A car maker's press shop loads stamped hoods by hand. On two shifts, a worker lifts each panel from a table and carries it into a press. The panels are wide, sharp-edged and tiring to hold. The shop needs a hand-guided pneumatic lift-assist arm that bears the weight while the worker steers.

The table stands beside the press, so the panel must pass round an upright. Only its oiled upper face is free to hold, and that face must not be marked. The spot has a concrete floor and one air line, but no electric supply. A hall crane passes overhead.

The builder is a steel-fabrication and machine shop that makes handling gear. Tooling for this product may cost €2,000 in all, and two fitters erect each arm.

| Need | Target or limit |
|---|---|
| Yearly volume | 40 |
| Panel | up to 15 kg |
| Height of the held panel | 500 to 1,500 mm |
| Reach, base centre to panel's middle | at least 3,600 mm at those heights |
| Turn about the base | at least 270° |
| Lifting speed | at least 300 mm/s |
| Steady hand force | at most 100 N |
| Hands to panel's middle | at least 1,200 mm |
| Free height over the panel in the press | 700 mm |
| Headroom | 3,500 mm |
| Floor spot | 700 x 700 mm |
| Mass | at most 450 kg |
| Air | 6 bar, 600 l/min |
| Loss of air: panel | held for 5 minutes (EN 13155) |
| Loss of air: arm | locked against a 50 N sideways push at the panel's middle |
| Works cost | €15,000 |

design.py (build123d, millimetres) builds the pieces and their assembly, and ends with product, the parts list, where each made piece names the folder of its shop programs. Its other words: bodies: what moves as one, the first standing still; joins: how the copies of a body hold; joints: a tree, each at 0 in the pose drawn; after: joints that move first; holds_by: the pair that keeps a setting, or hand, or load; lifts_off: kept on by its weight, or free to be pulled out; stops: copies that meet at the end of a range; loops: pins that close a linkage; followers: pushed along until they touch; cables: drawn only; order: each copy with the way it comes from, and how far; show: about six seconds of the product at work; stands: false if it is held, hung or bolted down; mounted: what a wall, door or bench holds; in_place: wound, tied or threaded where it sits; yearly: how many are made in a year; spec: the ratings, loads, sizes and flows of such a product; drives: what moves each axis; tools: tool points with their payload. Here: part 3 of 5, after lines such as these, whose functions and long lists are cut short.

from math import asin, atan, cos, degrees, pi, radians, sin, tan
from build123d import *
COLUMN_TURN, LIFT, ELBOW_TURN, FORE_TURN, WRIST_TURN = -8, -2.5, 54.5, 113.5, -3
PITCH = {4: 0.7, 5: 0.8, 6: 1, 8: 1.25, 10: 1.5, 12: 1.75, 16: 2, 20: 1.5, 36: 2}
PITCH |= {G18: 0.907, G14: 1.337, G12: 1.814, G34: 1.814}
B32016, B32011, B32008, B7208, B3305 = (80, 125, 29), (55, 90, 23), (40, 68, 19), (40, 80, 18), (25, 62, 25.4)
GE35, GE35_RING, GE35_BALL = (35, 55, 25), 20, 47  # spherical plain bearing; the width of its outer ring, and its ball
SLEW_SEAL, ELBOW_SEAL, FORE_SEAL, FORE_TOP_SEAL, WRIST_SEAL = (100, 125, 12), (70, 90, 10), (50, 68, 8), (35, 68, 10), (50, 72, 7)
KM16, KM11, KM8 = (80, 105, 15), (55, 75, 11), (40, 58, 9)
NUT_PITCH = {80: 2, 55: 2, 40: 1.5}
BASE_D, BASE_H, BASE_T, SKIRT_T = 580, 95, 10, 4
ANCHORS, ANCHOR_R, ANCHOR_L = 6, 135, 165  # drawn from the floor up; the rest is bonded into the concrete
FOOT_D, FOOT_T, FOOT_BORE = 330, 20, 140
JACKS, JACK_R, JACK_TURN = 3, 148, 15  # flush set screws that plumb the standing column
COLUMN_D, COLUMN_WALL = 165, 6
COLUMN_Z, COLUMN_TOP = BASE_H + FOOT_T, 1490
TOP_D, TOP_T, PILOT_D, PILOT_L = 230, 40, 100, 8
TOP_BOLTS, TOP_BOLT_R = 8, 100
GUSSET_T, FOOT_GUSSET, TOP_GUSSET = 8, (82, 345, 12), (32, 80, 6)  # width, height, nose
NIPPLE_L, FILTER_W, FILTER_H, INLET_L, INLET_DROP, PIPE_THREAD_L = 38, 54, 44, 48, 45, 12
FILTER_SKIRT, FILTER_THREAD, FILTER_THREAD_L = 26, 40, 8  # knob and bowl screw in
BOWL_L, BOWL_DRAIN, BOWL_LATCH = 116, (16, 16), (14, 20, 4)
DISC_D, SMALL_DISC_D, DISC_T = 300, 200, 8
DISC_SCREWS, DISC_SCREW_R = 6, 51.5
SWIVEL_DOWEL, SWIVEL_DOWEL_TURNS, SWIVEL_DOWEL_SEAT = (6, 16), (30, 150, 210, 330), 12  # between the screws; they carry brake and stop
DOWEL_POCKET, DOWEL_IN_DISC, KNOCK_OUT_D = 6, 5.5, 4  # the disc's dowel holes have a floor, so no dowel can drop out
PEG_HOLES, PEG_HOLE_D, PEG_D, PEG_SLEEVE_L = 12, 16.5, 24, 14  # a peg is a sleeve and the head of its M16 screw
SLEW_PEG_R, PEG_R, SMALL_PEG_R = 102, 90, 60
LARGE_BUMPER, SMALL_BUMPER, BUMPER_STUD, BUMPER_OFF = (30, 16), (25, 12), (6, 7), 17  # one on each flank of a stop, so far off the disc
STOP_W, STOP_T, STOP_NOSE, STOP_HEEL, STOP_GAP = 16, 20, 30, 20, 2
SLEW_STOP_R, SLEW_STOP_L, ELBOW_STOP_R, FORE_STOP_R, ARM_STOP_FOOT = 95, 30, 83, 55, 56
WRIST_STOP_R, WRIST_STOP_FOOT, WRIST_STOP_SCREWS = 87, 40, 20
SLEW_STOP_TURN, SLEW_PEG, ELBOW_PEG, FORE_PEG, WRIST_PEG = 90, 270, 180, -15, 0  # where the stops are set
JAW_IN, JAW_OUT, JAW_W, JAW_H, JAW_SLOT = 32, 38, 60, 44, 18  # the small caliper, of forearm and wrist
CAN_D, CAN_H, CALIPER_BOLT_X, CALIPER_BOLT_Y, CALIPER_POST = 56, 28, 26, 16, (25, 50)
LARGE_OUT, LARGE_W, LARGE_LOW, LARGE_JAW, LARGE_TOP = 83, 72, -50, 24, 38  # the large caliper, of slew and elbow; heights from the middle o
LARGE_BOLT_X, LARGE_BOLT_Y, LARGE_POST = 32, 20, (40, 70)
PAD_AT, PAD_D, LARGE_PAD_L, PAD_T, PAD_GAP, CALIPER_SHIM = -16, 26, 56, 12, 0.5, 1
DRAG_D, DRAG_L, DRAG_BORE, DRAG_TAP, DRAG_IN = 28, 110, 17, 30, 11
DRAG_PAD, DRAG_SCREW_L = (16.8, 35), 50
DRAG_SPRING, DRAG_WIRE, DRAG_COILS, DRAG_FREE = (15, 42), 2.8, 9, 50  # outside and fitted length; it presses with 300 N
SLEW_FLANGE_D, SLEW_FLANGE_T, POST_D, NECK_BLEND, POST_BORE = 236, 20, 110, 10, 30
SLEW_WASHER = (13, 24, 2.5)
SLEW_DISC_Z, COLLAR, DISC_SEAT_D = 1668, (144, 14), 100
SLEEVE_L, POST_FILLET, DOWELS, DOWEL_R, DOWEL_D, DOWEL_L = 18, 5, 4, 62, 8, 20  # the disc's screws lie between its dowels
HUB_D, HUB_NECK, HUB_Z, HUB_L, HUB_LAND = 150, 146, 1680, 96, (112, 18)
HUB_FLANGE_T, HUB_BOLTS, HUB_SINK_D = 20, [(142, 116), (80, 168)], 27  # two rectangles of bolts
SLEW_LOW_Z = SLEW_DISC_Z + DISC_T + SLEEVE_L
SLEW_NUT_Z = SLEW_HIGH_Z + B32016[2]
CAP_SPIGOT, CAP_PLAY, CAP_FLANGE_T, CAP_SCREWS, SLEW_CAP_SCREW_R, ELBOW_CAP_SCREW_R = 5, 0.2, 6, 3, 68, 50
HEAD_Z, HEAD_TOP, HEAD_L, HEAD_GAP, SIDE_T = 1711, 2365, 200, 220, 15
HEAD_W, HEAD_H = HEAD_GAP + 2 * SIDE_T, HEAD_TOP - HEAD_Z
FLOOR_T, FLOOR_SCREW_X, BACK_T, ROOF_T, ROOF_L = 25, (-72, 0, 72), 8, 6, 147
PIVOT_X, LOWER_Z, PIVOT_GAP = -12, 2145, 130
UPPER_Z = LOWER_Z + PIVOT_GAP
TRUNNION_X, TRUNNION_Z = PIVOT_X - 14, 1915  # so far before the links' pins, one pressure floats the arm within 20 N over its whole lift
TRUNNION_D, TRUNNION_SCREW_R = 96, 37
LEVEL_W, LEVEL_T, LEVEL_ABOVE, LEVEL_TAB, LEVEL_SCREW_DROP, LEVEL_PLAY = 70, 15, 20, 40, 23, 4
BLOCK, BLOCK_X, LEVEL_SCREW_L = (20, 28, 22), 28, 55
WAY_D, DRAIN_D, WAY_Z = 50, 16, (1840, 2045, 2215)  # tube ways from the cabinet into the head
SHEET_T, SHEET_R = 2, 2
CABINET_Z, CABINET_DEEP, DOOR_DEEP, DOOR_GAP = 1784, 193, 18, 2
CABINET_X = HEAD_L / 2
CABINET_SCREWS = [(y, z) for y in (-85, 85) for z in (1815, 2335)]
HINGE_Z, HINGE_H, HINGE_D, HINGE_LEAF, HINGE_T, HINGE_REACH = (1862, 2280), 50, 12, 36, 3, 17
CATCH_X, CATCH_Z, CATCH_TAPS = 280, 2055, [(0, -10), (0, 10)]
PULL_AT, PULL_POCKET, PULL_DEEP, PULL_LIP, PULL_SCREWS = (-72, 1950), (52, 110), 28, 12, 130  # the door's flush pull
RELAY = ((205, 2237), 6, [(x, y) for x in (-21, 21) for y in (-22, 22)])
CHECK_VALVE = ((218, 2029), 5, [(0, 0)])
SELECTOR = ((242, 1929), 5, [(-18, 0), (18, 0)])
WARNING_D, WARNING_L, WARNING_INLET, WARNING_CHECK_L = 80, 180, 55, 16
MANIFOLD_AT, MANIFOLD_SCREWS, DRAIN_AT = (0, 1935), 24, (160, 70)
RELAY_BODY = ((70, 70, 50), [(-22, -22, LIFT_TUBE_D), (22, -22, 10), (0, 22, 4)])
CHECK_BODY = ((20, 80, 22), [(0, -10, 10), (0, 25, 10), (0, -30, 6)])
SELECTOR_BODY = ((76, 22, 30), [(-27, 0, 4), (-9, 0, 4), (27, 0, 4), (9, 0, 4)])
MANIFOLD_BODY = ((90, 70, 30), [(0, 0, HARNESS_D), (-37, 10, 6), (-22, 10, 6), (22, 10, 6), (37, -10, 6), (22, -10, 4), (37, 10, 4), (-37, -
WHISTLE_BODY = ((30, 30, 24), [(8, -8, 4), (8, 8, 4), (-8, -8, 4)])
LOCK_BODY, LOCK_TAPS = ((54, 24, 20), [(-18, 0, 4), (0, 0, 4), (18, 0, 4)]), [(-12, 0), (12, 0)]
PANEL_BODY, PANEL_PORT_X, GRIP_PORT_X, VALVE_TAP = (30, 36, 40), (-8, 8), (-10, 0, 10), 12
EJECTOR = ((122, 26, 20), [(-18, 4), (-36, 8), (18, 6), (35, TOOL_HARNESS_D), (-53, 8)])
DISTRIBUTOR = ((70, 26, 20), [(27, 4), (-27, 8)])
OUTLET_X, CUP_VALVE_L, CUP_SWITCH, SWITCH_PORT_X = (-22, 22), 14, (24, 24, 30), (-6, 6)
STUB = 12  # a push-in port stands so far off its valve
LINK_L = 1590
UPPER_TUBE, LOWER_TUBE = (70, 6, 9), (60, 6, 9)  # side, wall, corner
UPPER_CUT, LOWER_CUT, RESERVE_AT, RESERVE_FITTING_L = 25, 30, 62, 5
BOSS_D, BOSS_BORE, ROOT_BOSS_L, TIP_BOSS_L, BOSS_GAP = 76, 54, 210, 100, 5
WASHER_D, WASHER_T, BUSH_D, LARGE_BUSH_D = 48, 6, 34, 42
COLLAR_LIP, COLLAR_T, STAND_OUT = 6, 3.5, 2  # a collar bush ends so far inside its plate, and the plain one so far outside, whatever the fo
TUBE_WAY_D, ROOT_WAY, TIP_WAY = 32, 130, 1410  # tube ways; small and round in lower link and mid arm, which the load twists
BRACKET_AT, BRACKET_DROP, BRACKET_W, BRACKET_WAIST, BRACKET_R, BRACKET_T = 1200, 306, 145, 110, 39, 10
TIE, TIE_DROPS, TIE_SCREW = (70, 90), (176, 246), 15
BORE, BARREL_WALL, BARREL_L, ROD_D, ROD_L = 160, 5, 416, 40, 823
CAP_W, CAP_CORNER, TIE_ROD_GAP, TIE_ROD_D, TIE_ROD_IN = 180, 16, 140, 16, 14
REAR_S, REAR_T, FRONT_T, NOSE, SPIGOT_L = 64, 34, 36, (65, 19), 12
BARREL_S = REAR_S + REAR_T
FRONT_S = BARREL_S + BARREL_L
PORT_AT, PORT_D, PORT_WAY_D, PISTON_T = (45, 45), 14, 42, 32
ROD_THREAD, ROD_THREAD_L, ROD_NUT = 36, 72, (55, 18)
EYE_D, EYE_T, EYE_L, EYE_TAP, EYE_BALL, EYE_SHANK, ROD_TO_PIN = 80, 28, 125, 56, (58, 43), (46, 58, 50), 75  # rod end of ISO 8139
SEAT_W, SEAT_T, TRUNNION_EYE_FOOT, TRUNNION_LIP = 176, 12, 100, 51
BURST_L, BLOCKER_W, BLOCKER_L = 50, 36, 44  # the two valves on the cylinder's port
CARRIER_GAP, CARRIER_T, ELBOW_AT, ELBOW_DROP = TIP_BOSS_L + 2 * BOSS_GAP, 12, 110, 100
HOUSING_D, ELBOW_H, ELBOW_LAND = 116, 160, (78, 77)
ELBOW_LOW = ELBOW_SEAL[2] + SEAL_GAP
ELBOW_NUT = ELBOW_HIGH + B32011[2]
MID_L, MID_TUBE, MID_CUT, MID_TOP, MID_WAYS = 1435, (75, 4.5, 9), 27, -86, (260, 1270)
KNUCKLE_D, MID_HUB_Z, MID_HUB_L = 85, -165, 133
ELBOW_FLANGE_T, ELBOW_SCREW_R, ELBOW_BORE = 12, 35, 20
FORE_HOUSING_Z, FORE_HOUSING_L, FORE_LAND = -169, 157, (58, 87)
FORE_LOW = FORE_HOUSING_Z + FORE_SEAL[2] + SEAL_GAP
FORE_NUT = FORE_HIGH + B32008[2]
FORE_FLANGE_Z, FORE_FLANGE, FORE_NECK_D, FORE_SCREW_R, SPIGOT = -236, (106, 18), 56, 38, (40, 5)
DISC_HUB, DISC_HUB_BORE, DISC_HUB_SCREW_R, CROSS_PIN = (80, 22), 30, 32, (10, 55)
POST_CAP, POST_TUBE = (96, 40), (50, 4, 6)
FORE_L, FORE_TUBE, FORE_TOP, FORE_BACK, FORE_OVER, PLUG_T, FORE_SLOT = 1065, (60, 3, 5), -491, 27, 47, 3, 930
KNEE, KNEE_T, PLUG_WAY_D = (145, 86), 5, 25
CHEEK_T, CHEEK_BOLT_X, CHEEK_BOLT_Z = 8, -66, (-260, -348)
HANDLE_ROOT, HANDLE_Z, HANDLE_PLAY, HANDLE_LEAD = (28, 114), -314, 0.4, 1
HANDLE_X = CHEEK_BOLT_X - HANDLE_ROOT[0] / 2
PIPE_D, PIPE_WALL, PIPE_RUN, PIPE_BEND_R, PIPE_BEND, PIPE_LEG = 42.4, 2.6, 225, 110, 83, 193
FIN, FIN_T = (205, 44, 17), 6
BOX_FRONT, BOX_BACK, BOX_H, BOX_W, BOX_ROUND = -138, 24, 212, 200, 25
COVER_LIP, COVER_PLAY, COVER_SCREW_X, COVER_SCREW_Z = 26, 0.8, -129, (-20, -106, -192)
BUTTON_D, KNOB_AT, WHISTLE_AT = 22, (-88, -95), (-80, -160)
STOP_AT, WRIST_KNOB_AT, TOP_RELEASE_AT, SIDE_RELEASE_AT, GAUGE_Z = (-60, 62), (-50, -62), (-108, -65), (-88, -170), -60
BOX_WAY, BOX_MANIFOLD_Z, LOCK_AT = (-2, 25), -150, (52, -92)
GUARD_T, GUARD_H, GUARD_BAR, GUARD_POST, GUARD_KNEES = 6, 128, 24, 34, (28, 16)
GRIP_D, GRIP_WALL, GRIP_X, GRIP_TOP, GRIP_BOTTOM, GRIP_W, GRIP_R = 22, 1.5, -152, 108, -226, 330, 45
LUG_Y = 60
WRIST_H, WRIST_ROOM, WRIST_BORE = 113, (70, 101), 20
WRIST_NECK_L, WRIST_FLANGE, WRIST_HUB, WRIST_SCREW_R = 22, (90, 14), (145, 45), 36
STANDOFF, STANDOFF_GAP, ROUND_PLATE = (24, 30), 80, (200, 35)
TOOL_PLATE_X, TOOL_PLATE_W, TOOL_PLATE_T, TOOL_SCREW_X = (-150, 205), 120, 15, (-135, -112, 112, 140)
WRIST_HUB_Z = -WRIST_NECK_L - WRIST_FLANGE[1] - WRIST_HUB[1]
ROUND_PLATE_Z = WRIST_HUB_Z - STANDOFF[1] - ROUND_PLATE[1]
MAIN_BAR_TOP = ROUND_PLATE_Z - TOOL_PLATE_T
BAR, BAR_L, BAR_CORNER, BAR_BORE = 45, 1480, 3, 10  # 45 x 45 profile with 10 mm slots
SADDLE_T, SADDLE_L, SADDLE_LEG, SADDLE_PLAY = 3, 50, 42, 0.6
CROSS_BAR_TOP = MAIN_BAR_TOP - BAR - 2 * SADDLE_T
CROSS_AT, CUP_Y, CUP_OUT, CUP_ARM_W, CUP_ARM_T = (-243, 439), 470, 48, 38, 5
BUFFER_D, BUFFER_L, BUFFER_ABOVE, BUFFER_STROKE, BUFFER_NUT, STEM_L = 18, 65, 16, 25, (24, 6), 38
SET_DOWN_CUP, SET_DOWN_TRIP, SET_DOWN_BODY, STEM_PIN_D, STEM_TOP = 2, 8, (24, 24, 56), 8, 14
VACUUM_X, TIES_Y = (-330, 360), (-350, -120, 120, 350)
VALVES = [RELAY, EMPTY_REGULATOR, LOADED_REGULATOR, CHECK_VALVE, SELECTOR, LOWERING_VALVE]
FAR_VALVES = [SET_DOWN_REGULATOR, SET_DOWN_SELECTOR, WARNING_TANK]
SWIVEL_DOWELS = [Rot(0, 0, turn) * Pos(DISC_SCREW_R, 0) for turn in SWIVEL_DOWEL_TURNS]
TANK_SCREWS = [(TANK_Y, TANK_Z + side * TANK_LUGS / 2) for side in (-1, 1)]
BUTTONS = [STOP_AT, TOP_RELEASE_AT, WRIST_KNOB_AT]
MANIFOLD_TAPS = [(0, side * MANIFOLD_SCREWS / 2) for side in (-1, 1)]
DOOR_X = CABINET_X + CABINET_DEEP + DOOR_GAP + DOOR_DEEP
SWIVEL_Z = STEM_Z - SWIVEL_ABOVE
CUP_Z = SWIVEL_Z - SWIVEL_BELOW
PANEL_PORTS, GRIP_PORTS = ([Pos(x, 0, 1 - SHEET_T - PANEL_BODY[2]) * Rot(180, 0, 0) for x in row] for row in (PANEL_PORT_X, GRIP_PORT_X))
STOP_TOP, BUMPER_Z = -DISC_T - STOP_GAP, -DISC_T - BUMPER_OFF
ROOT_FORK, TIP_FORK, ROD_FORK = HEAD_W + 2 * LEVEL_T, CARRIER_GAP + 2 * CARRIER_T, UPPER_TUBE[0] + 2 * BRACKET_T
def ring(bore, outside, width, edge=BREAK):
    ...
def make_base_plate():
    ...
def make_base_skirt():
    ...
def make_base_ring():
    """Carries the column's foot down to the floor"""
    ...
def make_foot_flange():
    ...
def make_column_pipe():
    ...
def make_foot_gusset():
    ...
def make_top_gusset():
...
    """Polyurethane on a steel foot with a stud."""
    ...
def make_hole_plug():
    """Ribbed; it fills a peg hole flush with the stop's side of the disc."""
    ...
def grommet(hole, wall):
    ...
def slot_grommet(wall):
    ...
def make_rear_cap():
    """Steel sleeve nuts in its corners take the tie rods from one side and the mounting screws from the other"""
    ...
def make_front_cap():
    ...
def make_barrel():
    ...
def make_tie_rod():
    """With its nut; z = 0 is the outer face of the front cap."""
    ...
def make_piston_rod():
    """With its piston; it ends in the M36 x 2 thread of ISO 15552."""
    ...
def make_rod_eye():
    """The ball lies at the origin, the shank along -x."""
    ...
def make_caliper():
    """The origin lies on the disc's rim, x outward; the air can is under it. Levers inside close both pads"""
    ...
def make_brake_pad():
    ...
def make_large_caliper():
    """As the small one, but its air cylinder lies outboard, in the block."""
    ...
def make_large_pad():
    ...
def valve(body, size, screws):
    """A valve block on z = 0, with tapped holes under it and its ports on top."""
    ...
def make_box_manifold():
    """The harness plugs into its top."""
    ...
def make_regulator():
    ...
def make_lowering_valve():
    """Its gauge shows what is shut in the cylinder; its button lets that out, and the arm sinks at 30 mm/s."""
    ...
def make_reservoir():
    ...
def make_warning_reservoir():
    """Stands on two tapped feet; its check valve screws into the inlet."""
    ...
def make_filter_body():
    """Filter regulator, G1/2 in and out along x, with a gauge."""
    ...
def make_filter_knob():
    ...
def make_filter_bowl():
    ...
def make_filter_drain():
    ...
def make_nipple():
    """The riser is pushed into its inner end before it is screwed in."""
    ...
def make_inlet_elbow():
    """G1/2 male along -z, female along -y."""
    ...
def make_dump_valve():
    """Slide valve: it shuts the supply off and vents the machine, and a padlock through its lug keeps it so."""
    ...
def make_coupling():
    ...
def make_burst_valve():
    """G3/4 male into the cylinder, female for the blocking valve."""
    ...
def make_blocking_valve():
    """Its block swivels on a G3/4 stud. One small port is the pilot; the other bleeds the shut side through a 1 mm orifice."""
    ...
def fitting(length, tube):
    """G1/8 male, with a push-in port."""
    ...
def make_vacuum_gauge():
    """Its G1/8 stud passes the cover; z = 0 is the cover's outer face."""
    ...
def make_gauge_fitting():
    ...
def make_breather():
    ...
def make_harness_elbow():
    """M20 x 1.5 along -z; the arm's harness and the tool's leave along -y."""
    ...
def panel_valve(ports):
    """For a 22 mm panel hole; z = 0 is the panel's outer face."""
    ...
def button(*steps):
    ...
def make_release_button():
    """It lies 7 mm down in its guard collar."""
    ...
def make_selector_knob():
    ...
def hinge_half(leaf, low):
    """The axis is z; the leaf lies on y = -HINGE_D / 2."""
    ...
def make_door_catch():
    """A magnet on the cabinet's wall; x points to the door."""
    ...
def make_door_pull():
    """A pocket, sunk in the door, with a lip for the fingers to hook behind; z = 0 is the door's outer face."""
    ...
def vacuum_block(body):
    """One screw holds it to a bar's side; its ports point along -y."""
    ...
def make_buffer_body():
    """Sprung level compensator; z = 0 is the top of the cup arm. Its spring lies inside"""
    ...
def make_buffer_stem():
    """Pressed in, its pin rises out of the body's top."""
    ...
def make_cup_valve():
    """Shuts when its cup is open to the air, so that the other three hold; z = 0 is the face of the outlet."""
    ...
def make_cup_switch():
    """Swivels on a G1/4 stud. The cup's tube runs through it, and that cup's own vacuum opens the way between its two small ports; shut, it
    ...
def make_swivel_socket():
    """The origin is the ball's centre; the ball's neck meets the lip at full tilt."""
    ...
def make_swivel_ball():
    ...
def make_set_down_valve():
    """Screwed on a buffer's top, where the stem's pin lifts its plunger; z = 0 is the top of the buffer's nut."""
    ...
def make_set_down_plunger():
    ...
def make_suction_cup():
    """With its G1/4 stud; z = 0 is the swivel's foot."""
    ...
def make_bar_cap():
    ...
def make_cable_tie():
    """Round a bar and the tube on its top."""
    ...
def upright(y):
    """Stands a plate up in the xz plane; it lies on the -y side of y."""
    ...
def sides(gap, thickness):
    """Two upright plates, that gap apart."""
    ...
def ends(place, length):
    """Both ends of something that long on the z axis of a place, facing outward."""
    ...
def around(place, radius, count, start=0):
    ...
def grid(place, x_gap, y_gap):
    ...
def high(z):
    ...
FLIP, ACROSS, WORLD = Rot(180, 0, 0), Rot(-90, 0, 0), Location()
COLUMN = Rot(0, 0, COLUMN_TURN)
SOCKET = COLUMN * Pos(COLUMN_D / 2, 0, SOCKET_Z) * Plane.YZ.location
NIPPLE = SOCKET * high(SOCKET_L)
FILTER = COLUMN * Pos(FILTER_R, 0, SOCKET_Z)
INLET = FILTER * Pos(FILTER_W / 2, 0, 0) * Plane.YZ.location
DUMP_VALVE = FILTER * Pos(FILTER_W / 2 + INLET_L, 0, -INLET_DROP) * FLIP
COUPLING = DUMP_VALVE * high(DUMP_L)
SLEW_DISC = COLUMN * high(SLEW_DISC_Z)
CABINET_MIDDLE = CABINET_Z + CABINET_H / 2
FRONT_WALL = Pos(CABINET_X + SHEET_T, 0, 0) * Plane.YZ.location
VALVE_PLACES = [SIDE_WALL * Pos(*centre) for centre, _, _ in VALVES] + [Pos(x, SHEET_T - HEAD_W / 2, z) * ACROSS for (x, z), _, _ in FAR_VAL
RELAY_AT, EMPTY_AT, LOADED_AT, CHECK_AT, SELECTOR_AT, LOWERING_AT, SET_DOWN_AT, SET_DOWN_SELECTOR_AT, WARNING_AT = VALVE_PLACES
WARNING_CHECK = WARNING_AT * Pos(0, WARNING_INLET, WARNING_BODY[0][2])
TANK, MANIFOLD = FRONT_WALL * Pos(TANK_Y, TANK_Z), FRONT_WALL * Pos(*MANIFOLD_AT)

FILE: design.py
CATCH = Pos(CATCH_X, SHEET_T - HEAD_W / 2, CATCH_Z) * ACROSS
PULL = Pos(DOOR_X, *PULL_AT) * Plane.YZ.location
PULL_HOLES = [PULL * Pos(0, side * PULL_SCREWS / 2) for side in (-1, 1)]
HINGES = [Pos(CABINET_X + CABINET_DEEP + DOOR_GAP / 2, (HEAD_W + HINGE_D) / 2, z - HINGE_H / 2) for z in HINGE_Z]
LEVELLERS = [Pos(PIVOT_X + way * BLOCK_X, side * (HEAD_W + BLOCK[2]) / 2, LOWER_Z - LEVEL_SCREW_DROP) * Rot(0, 0, 90 - 90 * way) * Plane.YZ.location for side in (1, -1) for way in (1, -1)]

UPPER, LOWER = (Pos(PIVOT_X, 0, z) * Rot(0, 0, 180) * Rot(0, -LIFT, 0) for z in (UPPER_Z, LOWER_Z))
CARRIER = Pos((LOWER * Pos(LINK_L, 0, 0)).position) * Rot(0, 0, 180)
TRUNNION = Pos(TRUNNION_X, 0, TRUNNION_Z) * ACROSS
ROD_PIVOT = Pos((UPPER * Pos(BRACKET_AT, 0, -BRACKET_DROP)).position) * ACROSS
ROOT_PIVOTS = [Pos(PIVOT_X, 0, z) * ACROSS for z in (UPPER_Z, LOWER_Z)]
TIP_PIVOTS = [Pos((CARRIER * high(z)).position) * ACROSS for z in (PIVOT_GAP, 0)]
BOSSES = [(p, ROOT_BOSS_L) for p in ROOT_PIVOTS] + [(p, TIP_BOSS_L) for p in TIP_PIVOTS]
PIVOT_BEARINGS = [end * high(-B3305[2]) for p, length in BOSSES for end in ends(p, length)]
STACK = high(-STAND_OUT / 2)
PIN_ENDS = [end for places, fork in ((ROOT_PIVOTS + [TRUNNION], ROOT_FORK), (TIP_PIVOTS, TIP_FORK), ([ROD_PIVOT], ROD_FORK)) for p in places for end in ends(p * STACK, fork + STAND_OUT)]
RESERVE = UPPER * Pos(RESERVE_AT, UPPER_TUBE[0] / 2, 0) * ACROSS

REACH = ROD_PIVOT.position - TRUNNION.position
CYLINDER = Plane(origin=TRUNNION.position, x_dir=Vector(0, 1, 0).cross(REACH), z_dir=REACH).location
ALONG_ROD = Plane(origin=(0, 0, 0), x_dir=(0, 0, 1), z_dir=(0, 1, 0)).location
REAR_CAP, FRONT_CAP = CYLINDER * high(BARREL_S), CYLINDER * high(FRONT_S) * FLIP
PISTON_S = REACH.length - ROD_TO_PIN - ROD_L
ROD = CYLINDER * high(PISTON_S)
BURST_VALVE = CYLINDER * Pos(*PORT_AT, REAR_S) * FLIP
BLOCKER = BURST_VALVE * high(BURST_L)

ELBOW = CARRIER * Pos(ELBOW_AT, 0, -ELBOW_DROP)
MID = ELBOW * Rot(0, 0, ELBOW_TURN)
KNUCKLE = MID * Pos(MID_L, 0, 0)
FORE = KNUCKLE * Rot(0, 0, FORE_TURN)
WRIST = FORE * Pos(FORE_L, 0, FORE_TOP - FORE_TUBE[0] - WRIST_H)
TOOL = WRIST * Rot(0, 0, WRIST_TURN)
LARGE_CALIPERS = [Pos(DISC_D / 2, 0, SLEW_DISC_Z + DISC_T / 2), MID * Pos(DISC_D / 2, 0, -DISC_T / 2)]
LARGE_FEET = [LARGE_CALIPERS[0] * Pos(LARGE_BOLT_X, 0, LARGE_TOP) * FLIP, LARGE_CALIPERS[1] * Pos(LARGE_BOLT_X, 0, LARGE_LOW)]
CALIPERS = [KNUCKLE * Pos(-SMALL_DISC_D / 2, 0, -DISC_T / 2) * Rot(0, 180, 0), TOOL * Pos(DISC_D / 2, 0, -DISC_T / 2)]
CALIPER_FEET = [c * Pos(CALIPER_BOLT_X, 0, 0) * turn * high(-JAW_H / 2) for c, turn in zip(CALIPERS, (FLIP, WORLD))]
WRIST_POST = TOOL * Pos(DISC_D / 2 + CALIPER_BOLT_X, 0, ROUND_PLATE_Z)
DRAG_Y = -(MID_TUBE[0] + DRAG_D) / 2
DRAGS = [axis * Pos(side * ((d / 2 - DRAG_IN) ** 2 - DRAG_Y ** 2) ** 0.5, DRAG_Y, -DISC_T) for axis, side, d in ((MID, 1, DISC_D), (KNUCKLE, -1, SMALL_DISC_D))]
PEG_CIRCLES = [(SLEW_DISC * Rot(0, 0, SLEW_PEG) * high(DISC_T), SLEW_PEG_R),
               *[(axis * Rot(0, 0, turn) * high(-DISC_T) * FLIP, r) for axis, turn, r in ((ELBOW, ELBOW_PEG, PEG_R), (FORE, FORE_PEG, SMALL_PEG_R), (WRIST, WRIST_PEG, PEG_R))]]
PEG_UNDER_HEAD, *PEGS = [face * Pos(r, 0, 0) for face, r in PEG_CIRCLES]
PLUGS = [p * high(-DISC_T) * FLIP for face, r in PEG_CIRCLES for p in around(face, r, PEG_HOLES)[1:]]
SLEW_STOP = Rot(0, 0, SLEW_STOP_TURN) * Pos(SLEW_STOP_R, 0, SLEW_DISC_Z + DISC_T)
ARM_STOPS = [MID * Pos(x, 0, MID_TOP) for x in (ELBOW_STOP_R, MID_L - FORE_STOP_R)]
WRIST_STOP = TOOL * Pos(-WRIST_STOP_R, 0, ROUND_PLATE_Z + ROUND_PLATE[1])
NOSES = [SLEW_STOP * high(BUMPER_OFF), *[p * high(BUMPER_Z - MID_TOP) for p in ARM_STOPS], TOOL * Pos(-WRIST_STOP_R, 0, BUMPER_Z)]
BUMPERS = [end for nose in NOSES for end in ends(nose * ACROSS, STOP_W)]

HANDLE = FORE * Pos(HANDLE_X, 0, HANDLE_Z) * Rot(0, 0, 180)
PIPE_END = (PIPE_RUN + PIPE_BEND_R * sin(radians(PIPE_BEND)) + PIPE_LEG * cos(radians(PIPE_BEND)), 0, -PIPE_BEND_R * (1 - cos(radians(PIPE_BEND))) - PIPE_LEG * sin(radians(PIPE_BEND)))
BOX = HANDLE * Pos(PIPE_END) * Rot(0, 0, 180) * Rot(0, 90 - PIPE_BEND, 0)
HARNESS_ELBOW = FORE * Pos(HANDLE_X + HANDLE_ROOT[0], 0, HANDLE_Z) * Plane.YZ.location
PANELS = [BOX * Pos(*at) for at in BUTTONS] + ends(BOX * Pos(KNOB_AT[0], 0, KNOB_AT[1]) * ACROSS, BOX_W) + [BOX * Pos(SIDE_RELEASE_AT[0], BOX_W / 2, SIDE_RELEASE_AT[1]) * ACROSS]
WHISTLE = BOX * Pos(WHISTLE_AT[0], SHEET_T - BOX_W / 2, WHISTLE_AT[1]) * ACROSS
COVER = BOX * Plane.YZ.offset(BOX_FRONT - SHEET_T - SHEET_R).location
GAUGE_FITTING = COVER * Pos(0, GAUGE_Z, SHEET_T)
BOX_MANIFOLD = BOX * Pos(BOX_BACK - SHEET_T, 0, BOX_MANIFOLD_Z) * Rot(0, 0, 180) * Plane.YZ.location
LOCK = BOX * Pos(BOX_BACK - SHEET_T, *LOCK_AT) * Rot(0, 0, 180) * Plane.YZ.location
COVER_SCREWS = [end for z in COVER_SCREW_Z for end in ends(BOX * Pos(COVER_SCREW_X, 0, z) * ACROSS, BOX_W)]

BARS = [TOOL * high(MAIN_BAR_TOP - BAR / 2) * Plane.YZ.location] + [TOOL * Pos(x, 0, CROSS_BAR_TOP - BAR / 2) * Rot(90, 0, 0) for x in CROSS_AT]
CUP_PLACES = [(x, y) for x in CROSS_AT for y in (-CUP_Y, CUP_Y)]
SADDLES = [TOOL * Pos(x, 0, CROSS_BAR_TOP + SADDLE_T) * Rot(0, 0, 90) for x in CROSS_AT] + [TOOL * Pos(x, y, CROSS_BAR_TOP + SADDLE_T) * FLIP for x, y in [(x, 0) for x in CROSS_AT] + CUP_PLACES]
SADDLE_FACES = [end for saddle in SADDLES for end in ends(saddle * high(SADDLE_T + BAR / 2) * Plane.YZ.location, BAR)]
TOOL_FACES = [TOOL * Pos(x, 0, MAIN_BAR_TOP) for x in TOOL_SCREW_X]

VACUUM_PLACES = [TOOL * Pos(x, BAR / 2, MAIN_BAR_TOP - BAR / 2) * ACROSS for x in VACUUM_X]
OUTLETS = [p * Pos(x, 0, EJECTOR[0][2]) for p in VACUUM_PLACES for x in OUTLET_X]
SWITCHES = [p * high(CUP_VALVE_L) for p in OUTLETS]
CUPS = [TOOL * Pos(x + CUP_OUT, y, CROSS_BAR_TOP + SADDLE_T + CUP_ARM_T) * Rot(0, 0, 180 * (y < 0)) for x, y in CUP_PLACES]
SET_DOWN = CUPS[SET_DOWN_CUP - 1] * high(BUFFER_NUT[1])

if __name__ == "__main__":
    def at(places, piece):
        return [place * piece for place in places]

    m8x25, m6x20, m10x25, m12_nut = cap_screw(8, 25), cap_screw(6, 20), hex_screw(10, 25), hex_nut(12, 18, 10.8)
    slew_bearings = [high(SLEW_LOW_Z), high(SLEW_NUT_Z) * FLIP]
    elbow_bearings = [ELBOW * high(ELBOW_LOW), ELBOW * high(ELBOW_NUT) * FLIP]
    fore_bearings = [KNUCKLE * high(FORE_LOW), KNUCKLE * high(FORE_NUT) * FLIP]
    wrist_bearings = [WRIST, WRIST * high(2 * B7208[2]) * FLIP]
    trunnion_flanges = ends(TRUNNION, HEAD_W)
    box_sides = [BOX * p for p in sides(BOX_W - 2 * SHEET_T, SHEET_T)]
    small_taps = ((CATCH, CATCH_TAPS), (BOX_MANIFOLD, MANIFOLD_TAPS), (LOCK, LOCK_TAPS), (WHISTLE, [(0, 0)]))
    wall_screws = {size: [p * Pos(*xy) * FLIP * high(SHEET_T) for p, (_, d, screws) in zip(VALVE_PLACES, VALVES + FAR_VALVES) if d == size for xy in screws] for size in (5, 6)}

    assembly = Compound(children=[
        *at(around(COLUMN * high(ANCHOR_L), ANCHOR_R, ANCHORS), make_anchor()),  # Anchor
        COLUMN * high(BASE_H - BASE_T) * make_base_plate(),  # Base plate-1
        COLUMN * make_base_skirt(),  # Base skirt-1
        COLUMN * make_base_ring(),  # Base ring-1
        COLUMN * high(BASE_H) * make_foot_flange(),  # Foot flange-1
        *at(around(COLUMN * high(COLUMN_Z), ANCHOR_R, ANCHORS), ring(21, 37, 3, edge=0)),  # Anchor washer
        *at(around(COLUMN * high(COLUMN_Z + 3), ANCHOR_R, ANCHORS), hex_nut(20, 30, 18)),  # Anchor nut
        *at(around(COLUMN * high(COLUMN_Z), JACK_R, JACKS, JACK_TURN), set_screw(FOOT_T)),  # Jack screw
        COLUMN * high(COLUMN_Z) * make_column_pipe(),  # Column pipe-1
        *at([p * upright(GUSSET_T / 2) for p in around(COLUMN * high(COLUMN_Z), COLUMN_D / 2, ANCHORS, 30)], make_foot_gusset()),  # Foot gusset
        *at([p * FLIP * upright(GUSSET_T / 2) for p in around(COLUMN * high(COLUMN_TOP - TOP_T), COLUMN_D / 2, ANCHORS, 30)], make_top_gusset()),  # Top gusset
        COLUMN * high(COLUMN_TOP - TOP_T) * make_top_flange(),  # Top flange-1
        SOCKET * make_air_socket(),  # Air socket-1
        NIPPLE * make_nipple(),  # Nipple-1
        FILTER * make_filter_body(),  # Filter body-1
        FILTER * make_filter_knob(),  # Filter knob-1
        FILTER * make_filter_bowl(),  # Filter bowl-1
        FILTER * high(-FILTER_H / 2 - FILTER_SKIRT - BOWL_L) * make_filter_drain(),  # Filter drain-1
        INLET * make_inlet_elbow(),  # Inlet elbow-1
        DUMP_VALVE * make_dump_valve(),  # Dump valve-1
        COUPLING * make_coupling(),  # Hose coupling-1

        COLUMN * high(COLUMN_TOP) * make_slew_post(),  # Slew post-1
        *at(around(COLUMN * high(COLUMN_TOP + SLEW_FLANGE_T), TOP_BOLT_R, TOP_BOLTS), ring(*SLEW_WASHER, edge=0)),  # Slew washer
        *at(around(COLUMN * high(COLUMN_TOP + SLEW_FLANGE_T + SLEW_WASHER[2]), TOP_BOLT_R, TOP_BOLTS), cap_screw(12, 45)),  # Slew bolt
        *at(around(SLEW_DISC * high(DISC_T - DOWEL_L - 1), DOWEL_R, DOWELS), dowel(DOWEL_D, DOWEL_L)),  # Disc dowel
        SLEW_DISC * make_slew_disc(),  # Slew disc-1
        *at(around(SLEW_DISC * high(DISC_T), DOWEL_R, DOWELS, 180 / DOWELS), sunk_screw(8, 20)),  # Collar screw
        SLEW_DISC * high(DISC_T) * make_seal_sleeve(),  # Seal sleeve-1
        high(HUB_Z + SLEW_SEAL[2]) * FLIP * lip_seal(*SLEW_SEAL),  # Slew seal-1
        *at(slew_bearings, taper_cone(B32016)),  # Slew cone
        *at(slew_bearings, taper_cup(B32016)),  # Slew cup
        high(SLEW_NUT_Z) * locknut(*KM16),  # Slew locknut-1
        high(HUB_Z) * make_slew_hub(),  # Slew hub-1
        high(HEAD_Z + FLOOR_T) * make_hub_flange(),  # Hub flange-1
        *at([p for gaps in HUB_BOLTS for p in grid(high(HEAD_Z) * FLIP, *gaps)], sunk_screw(12, 45)),  # Hub bolt
        high(HUB_Z + HUB_L) * make_slew_cap(),  # Slew cap-1
        *at([p for top, r in ((high(HUB_Z + HUB_L), SLEW_CAP_SCREW_R), (ELBOW * high(ELBOW_H), ELBOW_CAP_SCREW_R)) for p in around(top * high(CAP_FLANGE_T), r, CAP_SCREWS)], cap_screw(4, 12)),  # Cap screw
        PEG_UNDER_HEAD * make_slew_peg(),  # Slew peg-1
        PEG_UNDER_HEAD * high(-DISC_T) * FLIP * cap_screw(16, 25),  # Slew peg screw-1
        *at(PEGS, make_peg_sleeve()),  # Peg sleeve
        *at([p * high(PEG_SLEEVE_L) for p in PEGS], cap_screw(16, 40)),  # Stop peg
        *at([p * high(-DISC_T) * FLIP for p in PEGS], hex_nut(16, 24, 14.8)),  # Peg nut
        *at(PLUGS, make_hole_plug()),  # Hole plug
        SLEW_STOP * make_slew_stop(),  # Slew stop-1
        *at([p * Plane.YZ.location for p in ARM_STOPS], make_arm_stop()),  # Arm stop
        WRIST_STOP * Plane.YZ.location * make_wrist_stop(),  # Wrist stop-1
        *at([WRIST_STOP * Pos(0, side * WRIST_STOP_SCREWS / 2, -ROUND_PLATE[1]) * FLIP for side in (1, -1)], sunk_screw(8, 50)),  # Stop screw
        *at(BUMPERS[:4], stop_bumper(*LARGE_BUMPER)),  # Large bumper
        *at(BUMPERS[4:], stop_bumper(*SMALL_BUMPER)),  # Small bumper
        *at([p * high(-CALIPER_SHIM) for p in LARGE_FEET], make_large_shim()),  # Large shim
        *at(LARGE_CALIPERS, make_large_caliper()),  # Large caliper
        *at([end for c in LARGE_CALIPERS for end in ends(c, 0)], make_large_pad()),  # Large pad
        *at([p * Pos(0, y, LARGE_TOP - LARGE_LOW) for p in LARGE_FEET for y in (-LARGE_BOLT_Y, LARGE_BOLT_Y)], cap_screw(12, 110)),  # Caliper bolt
        *at([p * high(-CALIPER_SHIM) for p in CALIPER_FEET], make_caliper_shim()),  # Caliper shim
        *at(CALIPERS, make_caliper()),  # Caliper
        *at([end for c in CALIPERS for end in ends(c, 0)], make_brake_pad()),  # Brake pad
        *at([p * Pos(0, y, JAW_H) for p in CALIPER_FEET for y in (-CALIPER_BOLT_Y, CALIPER_BOLT_Y)], cap_screw(8, 60)),  # Caliper screw
        *at([p * high(-STOP_GAP) for p in DRAGS], make_drag_post()),  # Drag post
        *at(DRAGS, make_drag_pad()),  # Drag pad
        *at([p * high(-DRAG_PAD[1] - DRAG_SPRING[1]) for p in DRAGS], make_drag_spring()),  # Drag spring
        *at([p * high(-DRAG_PAD[1] - DRAG_SPRING[1] - DRAG_SCREW_L) * FLIP for p in DRAGS], set_screw(DRAG_SCREW_L)),  # Drag screw
        *at([p * high(-STOP_GAP - DRAG_L) * FLIP for p in DRAGS], hex_nut(16, 24, 8)),  # Drag nut

        high(HEAD_Z) * make_head_floor(),  # Head floor-1
        *at([high(HEAD_Z) * p for p in sides(HEAD_GAP, SIDE_T)], make_head_side()),  # Head side
        *at([end for x in FLOOR_SCREW_X for end in ends(Pos(x, 0, HEAD_Z + FLOOR_T / 2) * ACROSS, HEAD_W)], button_screw(10, 30)),  # Head screw
        *at([Pos(BACK_T / 2 - HEAD_L / 2, 0, 0) * Rot(0, 0, turn) * Plane.YZ.offset(-BACK_T / 2).location for turn in (0, 180)], make_head_front()),  # Head front
        Pos(CABINET_X - BACK_T, 0, 0) * Plane.YZ.location * make_head_back(),  # Head back-1
        Pos(CABINET_X - BACK_T, 0, HEAD_TOP - ROOF_T) * make_head_roof(),  # Head roof-1
        *at([Pos(PIVOT_X, -STAND_OUT / 2, LOWER_Z) * p for p in sides(HEAD_W + STAND_OUT, LEVEL_T)], make_levelling_plate()),  # Levelling plate
        *at(LEVELLERS, make_screw_block()),  # Screw block
        *at([p * high(BLOCK[0]) for p in LEVELLERS], m12_nut),  # Levelling nut
        *at([p * high(LEVEL_TAB / 2 - BLOCK_X + LEVEL_SCREW_L) for p in LEVELLERS], hex_screw(12, LEVEL_SCREW_L)),  # Levelling screw
        *at(trunnion_flanges, make_trunnion_flange()),  # Trunnion flange
        *at([p for flange in trunnion_flanges for p in around(flange * high(LEVEL_T), TRUNNION_SCREW_R, 4, 45)], button_screw(8, 30)),  # Trunnion screw

        Pos(CABINET_X, 0, CABINET_MIDDLE) * Plane.YZ.location * make_cabinet(),  # Cabinet-1
        *at([FRONT_WALL * Pos(*yz) for yz in CABINET_SCREWS], cap_screw(8, 10)),  # Cabinet screw
        Pos(DOOR_X, 0, CABINET_MIDDLE) * Rot(0, 0, 180) * Plane.YZ.location * make_cabinet_door(),  # Cabinet door-1
        *at(HINGES, hinge_half(-HINGE_LEAF, True)),  # Hinge pin half
        *at(HINGES, hinge_half(HINGE_REACH, False)),  # Hinge door half
        CATCH * make_door_catch(),  # Door catch-1
        PULL * make_door_pull(),  # Door pull-1
        *at([p * high(SHEET_T) for p in PULL_HOLES], button_screw(5, 10)),  # Pull screw
        *at([p * high(-SHEET_T) * FLIP for p in PULL_HOLES], hex_nut(5, 8, 4.7)),  # Pull nut
        *at([FRONT_WALL * Pos(0, z, -SHEET_T - BACK_T) for z in WAY_Z], grommet(WAY_D, SHEET_T + BACK_T)),  # Wall grommet
        Pos(*DRAIN_AT, CABINET_Z) * grommet(DRAIN_D, SHEET_T),  # Floor grommet-1
        TANK * make_reservoir(),  # Reservoir-1
        *at([FRONT_WALL * Pos(*yz, 5) for yz in TANK_SCREWS], cap_screw(8, 16)),  # Reservoir screw
        WARNING_AT * make_warning_reservoir(),  # Warning reservoir-1
        WARNING_CHECK * fitting(WARNING_CHECK_L, 4),  # Warning check valve-1
        RELAY_AT * valve(RELAY_BODY, *RELAY[1:]),  # Pilot relay-1
        *at([EMPTY_AT, LOADED_AT, SET_DOWN_AT], make_regulator()),  # Regulator
        CHECK_AT * valve(CHECK_BODY, *CHECK_VALVE[1:]),  # Check valve-1
        SELECTOR_AT * valve(SELECTOR_BODY, *SELECTOR[1:]),  # Selector valve-1
        SET_DOWN_SELECTOR_AT * valve(SELECTOR_BODY, *SELECTOR[1:]),  # Set-down selector-1
        LOWERING_AT * make_lowering_valve(),  # Lowering valve-1
        MANIFOLD * valve(MANIFOLD_BODY, 5, MANIFOLD_TAPS),  # Manifold-1
        *at(wall_screws[6], button_screw(6, 10)),  # Relay screw
        *at(wall_screws[5] + [p * Pos(*xy) * FLIP * high(SHEET_T) for p, places in small_taps for xy in places], button_screw(5, 10)),  # Valve screw
        *at([MANIFOLD * Pos(*xy) * FLIP * high(SHEET_T + BACK_T) for xy in MANIFOLD_TAPS], button_screw(5, 20)),  # Manifold screw

        UPPER * make_upper_link(),  # Upper link-1
        RESERVE * fitting(RESERVE_FITTING_L, 6),  # Reserve fitting-1
        LOWER * make_lower_link(),  # Lower link-1
        *at([LOWER * Pos(x, 0, -LOWER_TUBE[0] / 2) for x in (ROOT_WAY, TIP_WAY)], grommet(TUBE_WAY_D, LOWER_TUBE[1])),  # Link grommet
        *at(ROOT_PIVOTS, make_root_boss()),  # Root boss
        *at(TIP_PIVOTS, make_tip_boss()),  # Tip boss
        *at(PIVOT_BEARINGS, race(B3305, True, 0.5, 0.75, 0.5, 0.75, 0.5)),  # Pivot inner ring
        *at(PIVOT_BEARINGS, race(B3305, False, 0.5, 0.75, 0.5, 0.75, 0.5)),  # Pivot outer ring
        *at([p * high(B3305[2] - ROOT_BOSS_L / 2) for p in ROOT_PIVOTS], make_root_spacer()),  # Root spacer
        *at([p * high(B3305[2] - TIP_BOSS_L / 2) for p in TIP_PIVOTS], make_tip_spacer()),  # Tip spacer
        *at([p * high(ROOT_BOSS_L / 2) for p in ROOT_PIVOTS], make_root_collar()),  # Root collar
        *at([p * FLIP * high(ROOT_BOSS_L / 2) for p in ROOT_PIVOTS], make_root_bush()),  # Root bush
        *at([p * high(TIP_BOSS_L / 2) for p in TIP_PIVOTS], make_tip_collar()),  # Tip collar
        *at([p * FLIP * high(TIP_BOSS_L / 2) for p in TIP_PIVOTS], make_tip_bush()),  # Tip bush
        TRUNNION * high(GE35[2] / 2) * make_trunnion_collar(),  # Trunnion collar-1
        TRUNNION * FLIP * high(GE35[2] / 2) * make_trunnion_bush(),  # Trunnion bush-1
        ROD_PIVOT * high(EYE_BALL[1] / 2) * make_eye_collar(),  # Eye collar-1
        ROD_PIVOT * FLIP * high(EYE_BALL[1] / 2) * make_eye_spacer(),  # Eye spacer-1
        *at([p * STACK for p in ROOT_PIVOTS], make_root_pin()),  # Root pin
        *at([p * STACK for p in TIP_PIVOTS], make_tip_pin()),  # Tip pin
        TRUNNION * STACK * make_trunnion_pin(),  # Trunnion pin-1
        ROD_PIVOT * STACK * make_rod_pin(),  # Rod pin-1
        *at(PIN_ENDS, make_end_washer()),  # End washer
        *at([p * high(WASHER_T) for p in PIN_ENDS], m10x25),  # Pin screw
        *at([UPPER * Pos(BRACKET_AT, 0, 0) * p for p in sides(UPPER_TUBE[0], BRACKET_T)], make_rod_bracket()),  # Rod bracket
        UPPER * Pos(BRACKET_AT, 0, -sum(TIE_DROPS) / 2) * ACROSS * make_bracket_tie(),  # Bracket tie-1
        *at([end for drop in TIE_DROPS for x in (-TIE_SCREW, TIE_SCREW) for end in ends(UPPER * Pos(BRACKET_AT + x, 0, -drop) * ACROSS, ROD_FORK)], button_screw(6, 20)),  # Tie screw

        TRUNNION * ball_ring(GE35_BALL, GE35[2]),  # Trunnion ball-1
        CYLINDER * ALONG_ROD * make_trunnion_ring(),  # Trunnion ring-1
        CYLINDER * ALONG_ROD * make_trunnion_eye(),  # Trunnion eye-1
        CYLINDER * high(REAR_S - SEAT_T) * make_cylinder_seat(),  # Cylinder seat-1
        *at(grid(CYLINDER * high(REAR_S - SEAT_T) * FLIP, TIE_ROD_GAP, TIE_ROD_GAP), cap_screw(16, 30)),  # Seat screw
        REAR_CAP * make_rear_cap(),  # Rear cap-1
        FRONT_CAP * make_front_cap(),  # Front cap-1
        REAR_CAP * make_barrel(),  # Barrel-1
        *at(grid(CYLINDER * high(FRONT_S + FRONT_T), TIE_ROD_GAP, TIE_ROD_GAP), make_tie_rod()),  # Tie rod
        ROD * make_piston_rod(),  # Piston rod-1
        BURST_VALVE * make_burst_valve(),  # Burst valve-1
        BLOCKER * make_blocking_valve(),  # Blocking valve-1
        FRONT_CAP * Pos(*PORT_AT, -FRONT_T) * FLIP * make_breather(),  # Breather-1
        CYLINDER * high(REACH.length - EYE_L - ROD_NUT[1]) * hex_nut(ROD_THREAD, *ROD_NUT),  # Rod nut-1
        CYLINDER * high(REACH.length) * ALONG_ROD * make_rod_eye(),  # Rod eye-1
        ROD_PIVOT * ball_ring(*EYE_BALL),  # Rod eye ball-1

        *at([CARRIER * p for p in sides(CARRIER_GAP, CARRIER_T)], make_carrier_plate()),  # Carrier plate
        ELBOW * make_elbow_housing(),  # Elbow housing-1
        ELBOW * high(ELBOW_SEAL[2]) * FLIP * lip_seal(*ELBOW_SEAL),  # Elbow seal-1
        *at(elbow_bearings, taper_cone(B32011)),  # Elbow cone
        *at(elbow_bearings, taper_cup(B32011)),  # Elbow cup
        ELBOW * high(ELBOW_NUT) * locknut(*KM11),  # Elbow locknut-1
        ELBOW * high(ELBOW_H) * make_elbow_cap(),  # Elbow cap-1
        *at([p * high(-DISC_T) for p in (ELBOW, WRIST)], make_swivel_disc()),  # Swivel disc
        *at([p for swivel in (ELBOW, WRIST) for p in around(swivel * high(-DISC_T) * FLIP, DISC_SCREW_R, DISC_SCREWS)], m6x20),  # Disc screw
        *at([swivel * p * high(-DOWEL_IN_DISC) for swivel in (ELBOW, WRIST) for p in SWIVEL_DOWELS], dowel(*SWIVEL_DOWEL)),  # Swivel dowel
        MID * high(MID_HUB_Z) * make_elbow_spindle(),  # Elbow spindle-1
        *at(around(MID * high(MID_HUB_Z - ELBOW_FLANGE_T) * FLIP, ELBOW_SCREW_R, 4, 45), m8x25),  # Elbow screw
        MID * high(MID_HUB_Z) * make_mid_hub(),  # Mid hub-1
        MID * high(MID_TOP - MID_TUBE[0] / 2) * make_mid_arm(),  # Mid arm-1
        *at([MID * Pos(x, 0, MID_TOP - MID_TUBE[0]) for x in MID_WAYS], grommet(TUBE_WAY_D, MID_TUBE[1])),  # Arm grommet
        MID * Pos(DISC_D / 2 + LARGE_BOLT_X, 0, MID_TOP) * make_elbow_caliper_post(),  # Elbow caliper post-1
        MID * Pos(MID_L - SMALL_DISC_D / 2 - CALIPER_BOLT_X, 0, MID_TOP) * make_arm_caliper_post(),  # Arm caliper post-1

        KNUCKLE * high(FORE_HOUSING_Z) * make_forearm_housing(),  # Forearm housing-1
        KNUCKLE * high(FORE_HOUSING_Z + FORE_SEAL[2]) * FLIP * lip_seal(*FORE_SEAL),  # Forearm seal-1
        KNUCKLE * high(FORE_HOUSING_Z + FORE_HOUSING_L - FORE_TOP_SEAL[2]) * lip_seal(*FORE_TOP_SEAL),  # Forearm top seal-1
        *at(fore_bearings, taper_cone(B32008)),  # Forearm cone
        *at(fore_bearings, taper_cup(B32008)),  # Forearm cup
        *at([FORE * high(FORE_NUT), TOOL * high(2 * B7208[2])], locknut(*KM8)),  # Small locknut
        FORE * high(FORE_FLANGE_Z) * make_forearm_spindle(),  # Forearm spindle-1
        FORE * high(-DISC_T) * make_forearm_disc(),  # Forearm disc-1

        FORE * make_disc_hub(),  # Disc hub-1
        *at(around(FORE * high(DISC_HUB[1]), DISC_HUB_SCREW_R, 4), button_screw(8, 30)),  # Disc hub screw
        FORE * Pos(-CROSS_PIN[1] / 2, 0, DISC_HUB[1] / 2) * Plane.YZ.location * dowel(*CROSS_PIN),  # Cross pin-1
        *at(around(FORE * high(FORE_FLANGE_Z + FORE_FLANGE[1]), FORE_SCREW_R, 6), cap_screw(8, 30)),  # Post screw
        FORE * high(FORE_FLANGE_Z - POST_CAP[1]) * make_post_cap(),  # Post cap-1
        FORE * high(FORE_TOP) * make_forearm_post(),  # Forearm post-1
        FORE * high(FORE_TOP - FORE_TUBE[0] / 2) * make_forearm_tube(),  # Forearm tube-1
        FORE * Pos(-FORE_BACK - PLUG_T, 0, FORE_TOP - FORE_TUBE[0] / 2) * Plane.YZ.location * make_rear_plug(),  # Rear plug-1
        FORE * Pos(-FORE_BACK - PLUG_T, 0, FORE_TOP - FORE_TUBE[0] / 2) * Plane.YZ.location * grommet(PLUG_WAY_D, PLUG_T),  # Forearm grommet-1
        FORE * Pos(FORE_SLOT, 0, FORE_TOP - FORE_TUBE[0]) * slot_grommet(FORE_TUBE[1]),  # Wrist grommet-1
        FORE * Pos(FORE_L + FORE_OVER, 0, FORE_TOP - FORE_TUBE[0] / 2) * Plane.YZ.location * make_tip_plug(),  # Tip plug-1
        *at([FORE * Pos(-POST_TUBE[0] / 2, 0, FORE_TOP) * p for p in sides(POST_TUBE[0], KNEE_T)], make_knee_plate()),  # Knee plate
        *at([FORE * p for p in sides(POST_TUBE[0], CHEEK_T)], make_handle_cheek()),  # Handle cheek

        FORE * Pos(CHEEK_BOLT_X, 0, sum(CHEEK_BOLT_Z) / 2) * make_handle_root(),  # Handle root-1
        *at([end for z in CHEEK_BOLT_Z for end in ends(FORE * Pos(CHEEK_BOLT_X, 0, z) * ACROSS, POST_TUBE[0] + 2 * CHEEK_T)], button_screw(10, 20)),  # Handle screw
        HARNESS_ELBOW * make_harness_elbow(),  # Harness elbow-1
        HANDLE * make_handle_pipe(),  # Handle pipe-1
        HANDLE * high(PIPE_D / 2) * upright(FIN_T / 2) * make_handle_fin(),  # Handle fin-1
        BOX * make_box_shell(),  # Box shell-1
        BOX * Pos(BOX_WAY[0], 0, -SHEET_T) * grommet(BOX_WAY[1], SHEET_T),  # Box grommet-1
        box_sides[0] * make_button_side(),  # Button side-1
        box_sides[1] * make_box_side(),  # Box side-1
        COVER * make_box_cover(),  # Box cover-1
        GAUGE_FITTING * make_gauge_fitting(),  # Gauge fitting-1
        GAUGE_FITTING * high(-SHEET_T) * FLIP * make_vacuum_gauge(),  # Vacuum gauge-1
        *at([p * high(-SHEET_T) * FLIP for p in COVER_SCREWS], make_clinch_nut()),  # Clinch nut
        *at([p * high(SHEET_T + COVER_PLAY / 2) for p in COVER_SCREWS], button_screw(4, 8)),  # Cover screw
        *at([BOX * p for p in sides(PIPE_D, GUARD_T)], make_handle_guard()),  # Handle guard
        BOX * Plane.YZ.offset(GRIP_X).location * make_grip(),  # Grip-1
        *at([BOX * p for p in sides(2 * LUG_Y, KNEE_T)], make_grip_lug()),  # Grip lug
        *at(PANELS[:4] + PANELS[5:], panel_valve(PANEL_PORTS)),  # Panel valve
        PANELS[4] * panel_valve(GRIP_PORTS),  # Grip valve-1
        PANELS[0] * button((20, 9), (38, 12)),  # Stop button-1
        *at([PANELS[1], PANELS[5]], make_release_button()),  # Release button
        *at(PANELS[2:4], make_selector_knob()),  # Selector knob
        PANELS[4] * make_selector_knob(),  # Grip knob-1
        WHISTLE * valve(WHISTLE_BODY, 5, [(0, 0)]),  # Whistle-1
        LOCK * valve(LOCK_BODY, 5, LOCK_TAPS),  # Lock valve-1
        BOX_MANIFOLD * make_box_manifold(),  # Box manifold-1

        WRIST * make_wrist_housing(),  # Wrist housing-1
        WRIST * high(-DISC_T + WRIST_SEAL[2]) * FLIP * lip_seal(*WRIST_SEAL),  # Wrist seal-1
        *at(wrist_bearings, race(B7208, True, 0.6, 0.4)),  # Wrist inner ring
        *at(wrist_bearings, race(B7208, False, 0.6, 0.4)),  # Wrist outer ring
        TOOL * make_wrist_spindle(),  # Wrist spindle-1
        TOOL * high(WRIST_HUB_Z) * make_wrist_hub(),  # Wrist hub-1
        *at(around(TOOL * high(WRIST_HUB_Z) * FLIP, WRIST_SCREW_R, 4), cap_screw(8, 55)),  # Hub screw
        *at(grid(TOOL * high(WRIST_HUB_Z - STANDOFF[1]), STANDOFF_GAP, STANDOFF_GAP), make_standoff()),  # Standoff
        TOOL * high(ROUND_PLATE_Z) * make_round_plate(),  # Round plate-1
        TOOL * high(MAIN_BAR_TOP) * make_tool_plate(),  # Tool plate-1
        *at(grid(TOOL * high(MAIN_BAR_TOP) * FLIP, STANDOFF_GAP, STANDOFF_GAP), cap_screw(10, 100)),  # Standoff screw
        WRIST_POST * make_wrist_caliper_post(),  # Wrist caliper post-1
        *at([WRIST_POST * Pos(0, y, -TOOL_PLATE_T) * FLIP for y in (-CALIPER_BOLT_Y, CALIPER_BOLT_Y)], sunk_screw(8, 30)),  # Sunk screw
        *at([p * high(TOOL_PLATE_T) for p in TOOL_FACES], m8x25),  # Tool screw

        *at(BARS, make_frame_bar()),  # Frame bar
        *at([end for bar in BARS for end in ends(bar, BAR_L)], make_bar_cap()),  # Bar cap
        *at(SADDLES, make_saddle()),  # Saddle
        *at(SADDLE_FACES + TOOL_FACES + VACUUM_PLACES, make_t_nut()),  # T-nut
        *at([p * high(SADDLE_T + SADDLE_PLAY / 2) for p in SADDLE_FACES], hex_screw(8, 12)),  # Saddle screw
        *at([TOOL * Pos(x, y, CROSS_BAR_TOP + SADDLE_T) for x, y in CUP_PLACES], make_cup_arm()),  # Cup arm
        *at(CUPS, make_buffer_body()),  # Buffer body
        *at(CUPS, hex_nut(BUFFER_D, *BUFFER_NUT)),  # Buffer nut
        *at(CUPS, make_buffer_stem()),  # Buffer stem
        *at([p * high(SWIVEL_Z) for p in CUPS], make_swivel_socket()),  # Swivel socket
        *at([p * high(SWIVEL_Z) for p in CUPS], make_swivel_ball()),  # Swivel ball
        *at([p * high(CUP_Z) for p in CUPS], make_suction_cup()),  # Suction cup
        SET_DOWN * make_set_down_valve(),  # Set-down valve-1
        SET_DOWN * make_set_down_plunger(),  # Set-down plunger-1
        VACUUM_PLACES[0] * vacuum_block(EJECTOR),  # Ejector-1
        VACUUM_PLACES[1] * vacuum_block(DISTRIBUTOR),  # Distributor-1
        *at([p * high(EJECTOR[0][2]) for p in VACUUM_PLACES], cap_screw(8, 30)),  # Block screw
        *at([p * FLIP for p in OUTLETS], make_cup_valve()),  # Cup valve
        *at(SWITCHES, make_cup_switch()),  # Cup switch
        *at([bar * high(y) for bar in BARS[1:] for y in TIES_Y], make_cable_tie()),  # Cable tie
    ])


# ---------------------------------------------------------------- product
X, Y, Z = Vector(1, 0, 0), Vector(0, 1, 0), Vector(0, 0, 1)
SHIFT = -STAND_OUT * Y
BLUE, BRIGHT, BLACK, ORANGE, AIR_BLUE = "#0b3db0 paint", "zinc steel", "black plastic", "#f07a30 plastic", "#3f8fd8 plastic"
S235, S355, DC01, ALLOY, ALUMINIUM = "mild steel S235", "structural steel S355", "steel DC01", "alloy steel 42CrMo4", "aluminium 6061-T6"


def n(name, first=1, last=None, step=1):
    """Copies of a piece by their numbers."""
    return [f"{name}-{k}" for k in range(first, (last or first) + 1, step)]


def one(*names):
    return [f"{name}-1" for name in names]


def made(material, finish, *names, **more):
    return {name: {"folder": name.lower().replace(" ", "_"), "material": material, "finish": finish, **more} for name in names}


def bought(what, finish, material, grams, *threads, **more):
    return {"bought": what, "finish": finish, "material": material, "grams": grams, **({"threads": list(threads)} if threads else {}), **more}


def thread(male, d, start, end, pitch=None):
    start, end = ((0, 0, v) if isinstance(v, (int, float)) else v for v in (start, end))
    return {"male": male, "d": d, "pitch": pitch or PITCH[d], "from": list(start), "to": list(end)}


def taps(size, places):
    return [thread(False, size, (x, y, 0), (x, y, VALVE_TAP)) for x, y in places]


def filter_thread(male, z, inward):
    return thread(male, FILTER_THREAD, z, z + inward * FILTER_THREAD_L, 1.5)


def spindle_thread(nut, z):
    return [thread(True, nut[0], z + 1, z + nut[2] + 1, NUT_PITCH[nut[0]])]


def way(place, direction=Z):
    """A direction of that place, in the product's frame."""
    return [round(v, 6) for v in (place * Pos(direction)).position - place.position]


def point(place, *xyz):
    return [round(v, 3) for v in (place * Pos(*xyz or (0, 0, 0))).position]


def put(copies, direction=None, travel=60, place=WORLD):
    copies = [copies] if isinstance(copies, str) else copies
    return {"put": copies, **({"from": way(place, direction), "travel": travel} if direction else {})}


def put_by(copies, *moves, place=WORLD):
    return {"put": [copies] if isinstance(copies, str) else copies, "path": [way(place, move) for move in moves]}


def both_sides(name, first, last, travel=60, place=WORLD):
    """Odd copies come from +y, even ones from -y."""
    return [put(n(name, first, last, 2), Y, travel, place), put(n(name, first + 1, last, 2), -Y, travel, place)]


def group(name, *steps):
    return {"group": name, "steps": list(steps)}


def bearing(kind, k):
    return [f"{kind} cone-{k}", f"{kind} cup-{k}"]


def pivot(k):
    return [f"Pivot inner ring-{k}", f"Pivot outer ring-{k}"]


def peg(k):
    return [f"Peg sleeve-{k}", f"Stop peg-{k}", f"Peg nut-{k}"]


def set_peg(k, side):
    """Sleeve and screw come from that side of the disc, the nut from the other."""
    return [put(copy, direction, 45) for copy, direction in zip(peg(k), (side, side, -side))]


def plugs(disc):
    """Those of the first to the fourth disc."""
    return n("Hole plug", (disc - 1) * (PEG_HOLES - 1) + 1, disc * (PEG_HOLES - 1))


def fill_boss(k, spacer):
    return [put(pivot(k), Y, 40), put(spacer, -Y, 220), put(pivot(k + 1), -Y, 40)]


def joined(kind, first, *others):
    return [[first, other, kind] for item in others for other in ([item] if isinstance(item, str) else item)]


def via(body, place, xyz, direction):
    return [body, point(place, *xyz), way(place, Vector(direction).normalized())]


def port(body, place, leaving):
    """The end of a tube, inside the push-in port at that place."""
    return via(body, place, (0, 0, STUB - 6), (0, 0, 1 if leaving else -1))


def port_of(place, valve_body, k):
    x, y, _ = valve_body[1][k]
    return place * Pos(x, y, valve_body[0][2] - 1)


def tube(d, finish, *through):
    return {"d": d, "finish": finish, "through": list(through)}


def jumper(body, d, a, b, reach):
    """A tube from port to port, which leaves each straight for that reach."""
    tip_a, tip_b = (a * high(reach)).position, (b * high(reach)).position
    bulge = (Vector(way(a)) + Vector(way(b))) * min((tip_b - tip_a).length / 4, 25)
    between = via(body, WORLD, tuple((tip_a + tip_b) / 2 + bulge), tuple(tip_b - tip_a))
    return tube(d, AIR_BLUE, port(body, a, True), via(body, a, (0, 0, reach), Z), between, via(body, b, (0, 0, reach), -Z), port(body, b, False))
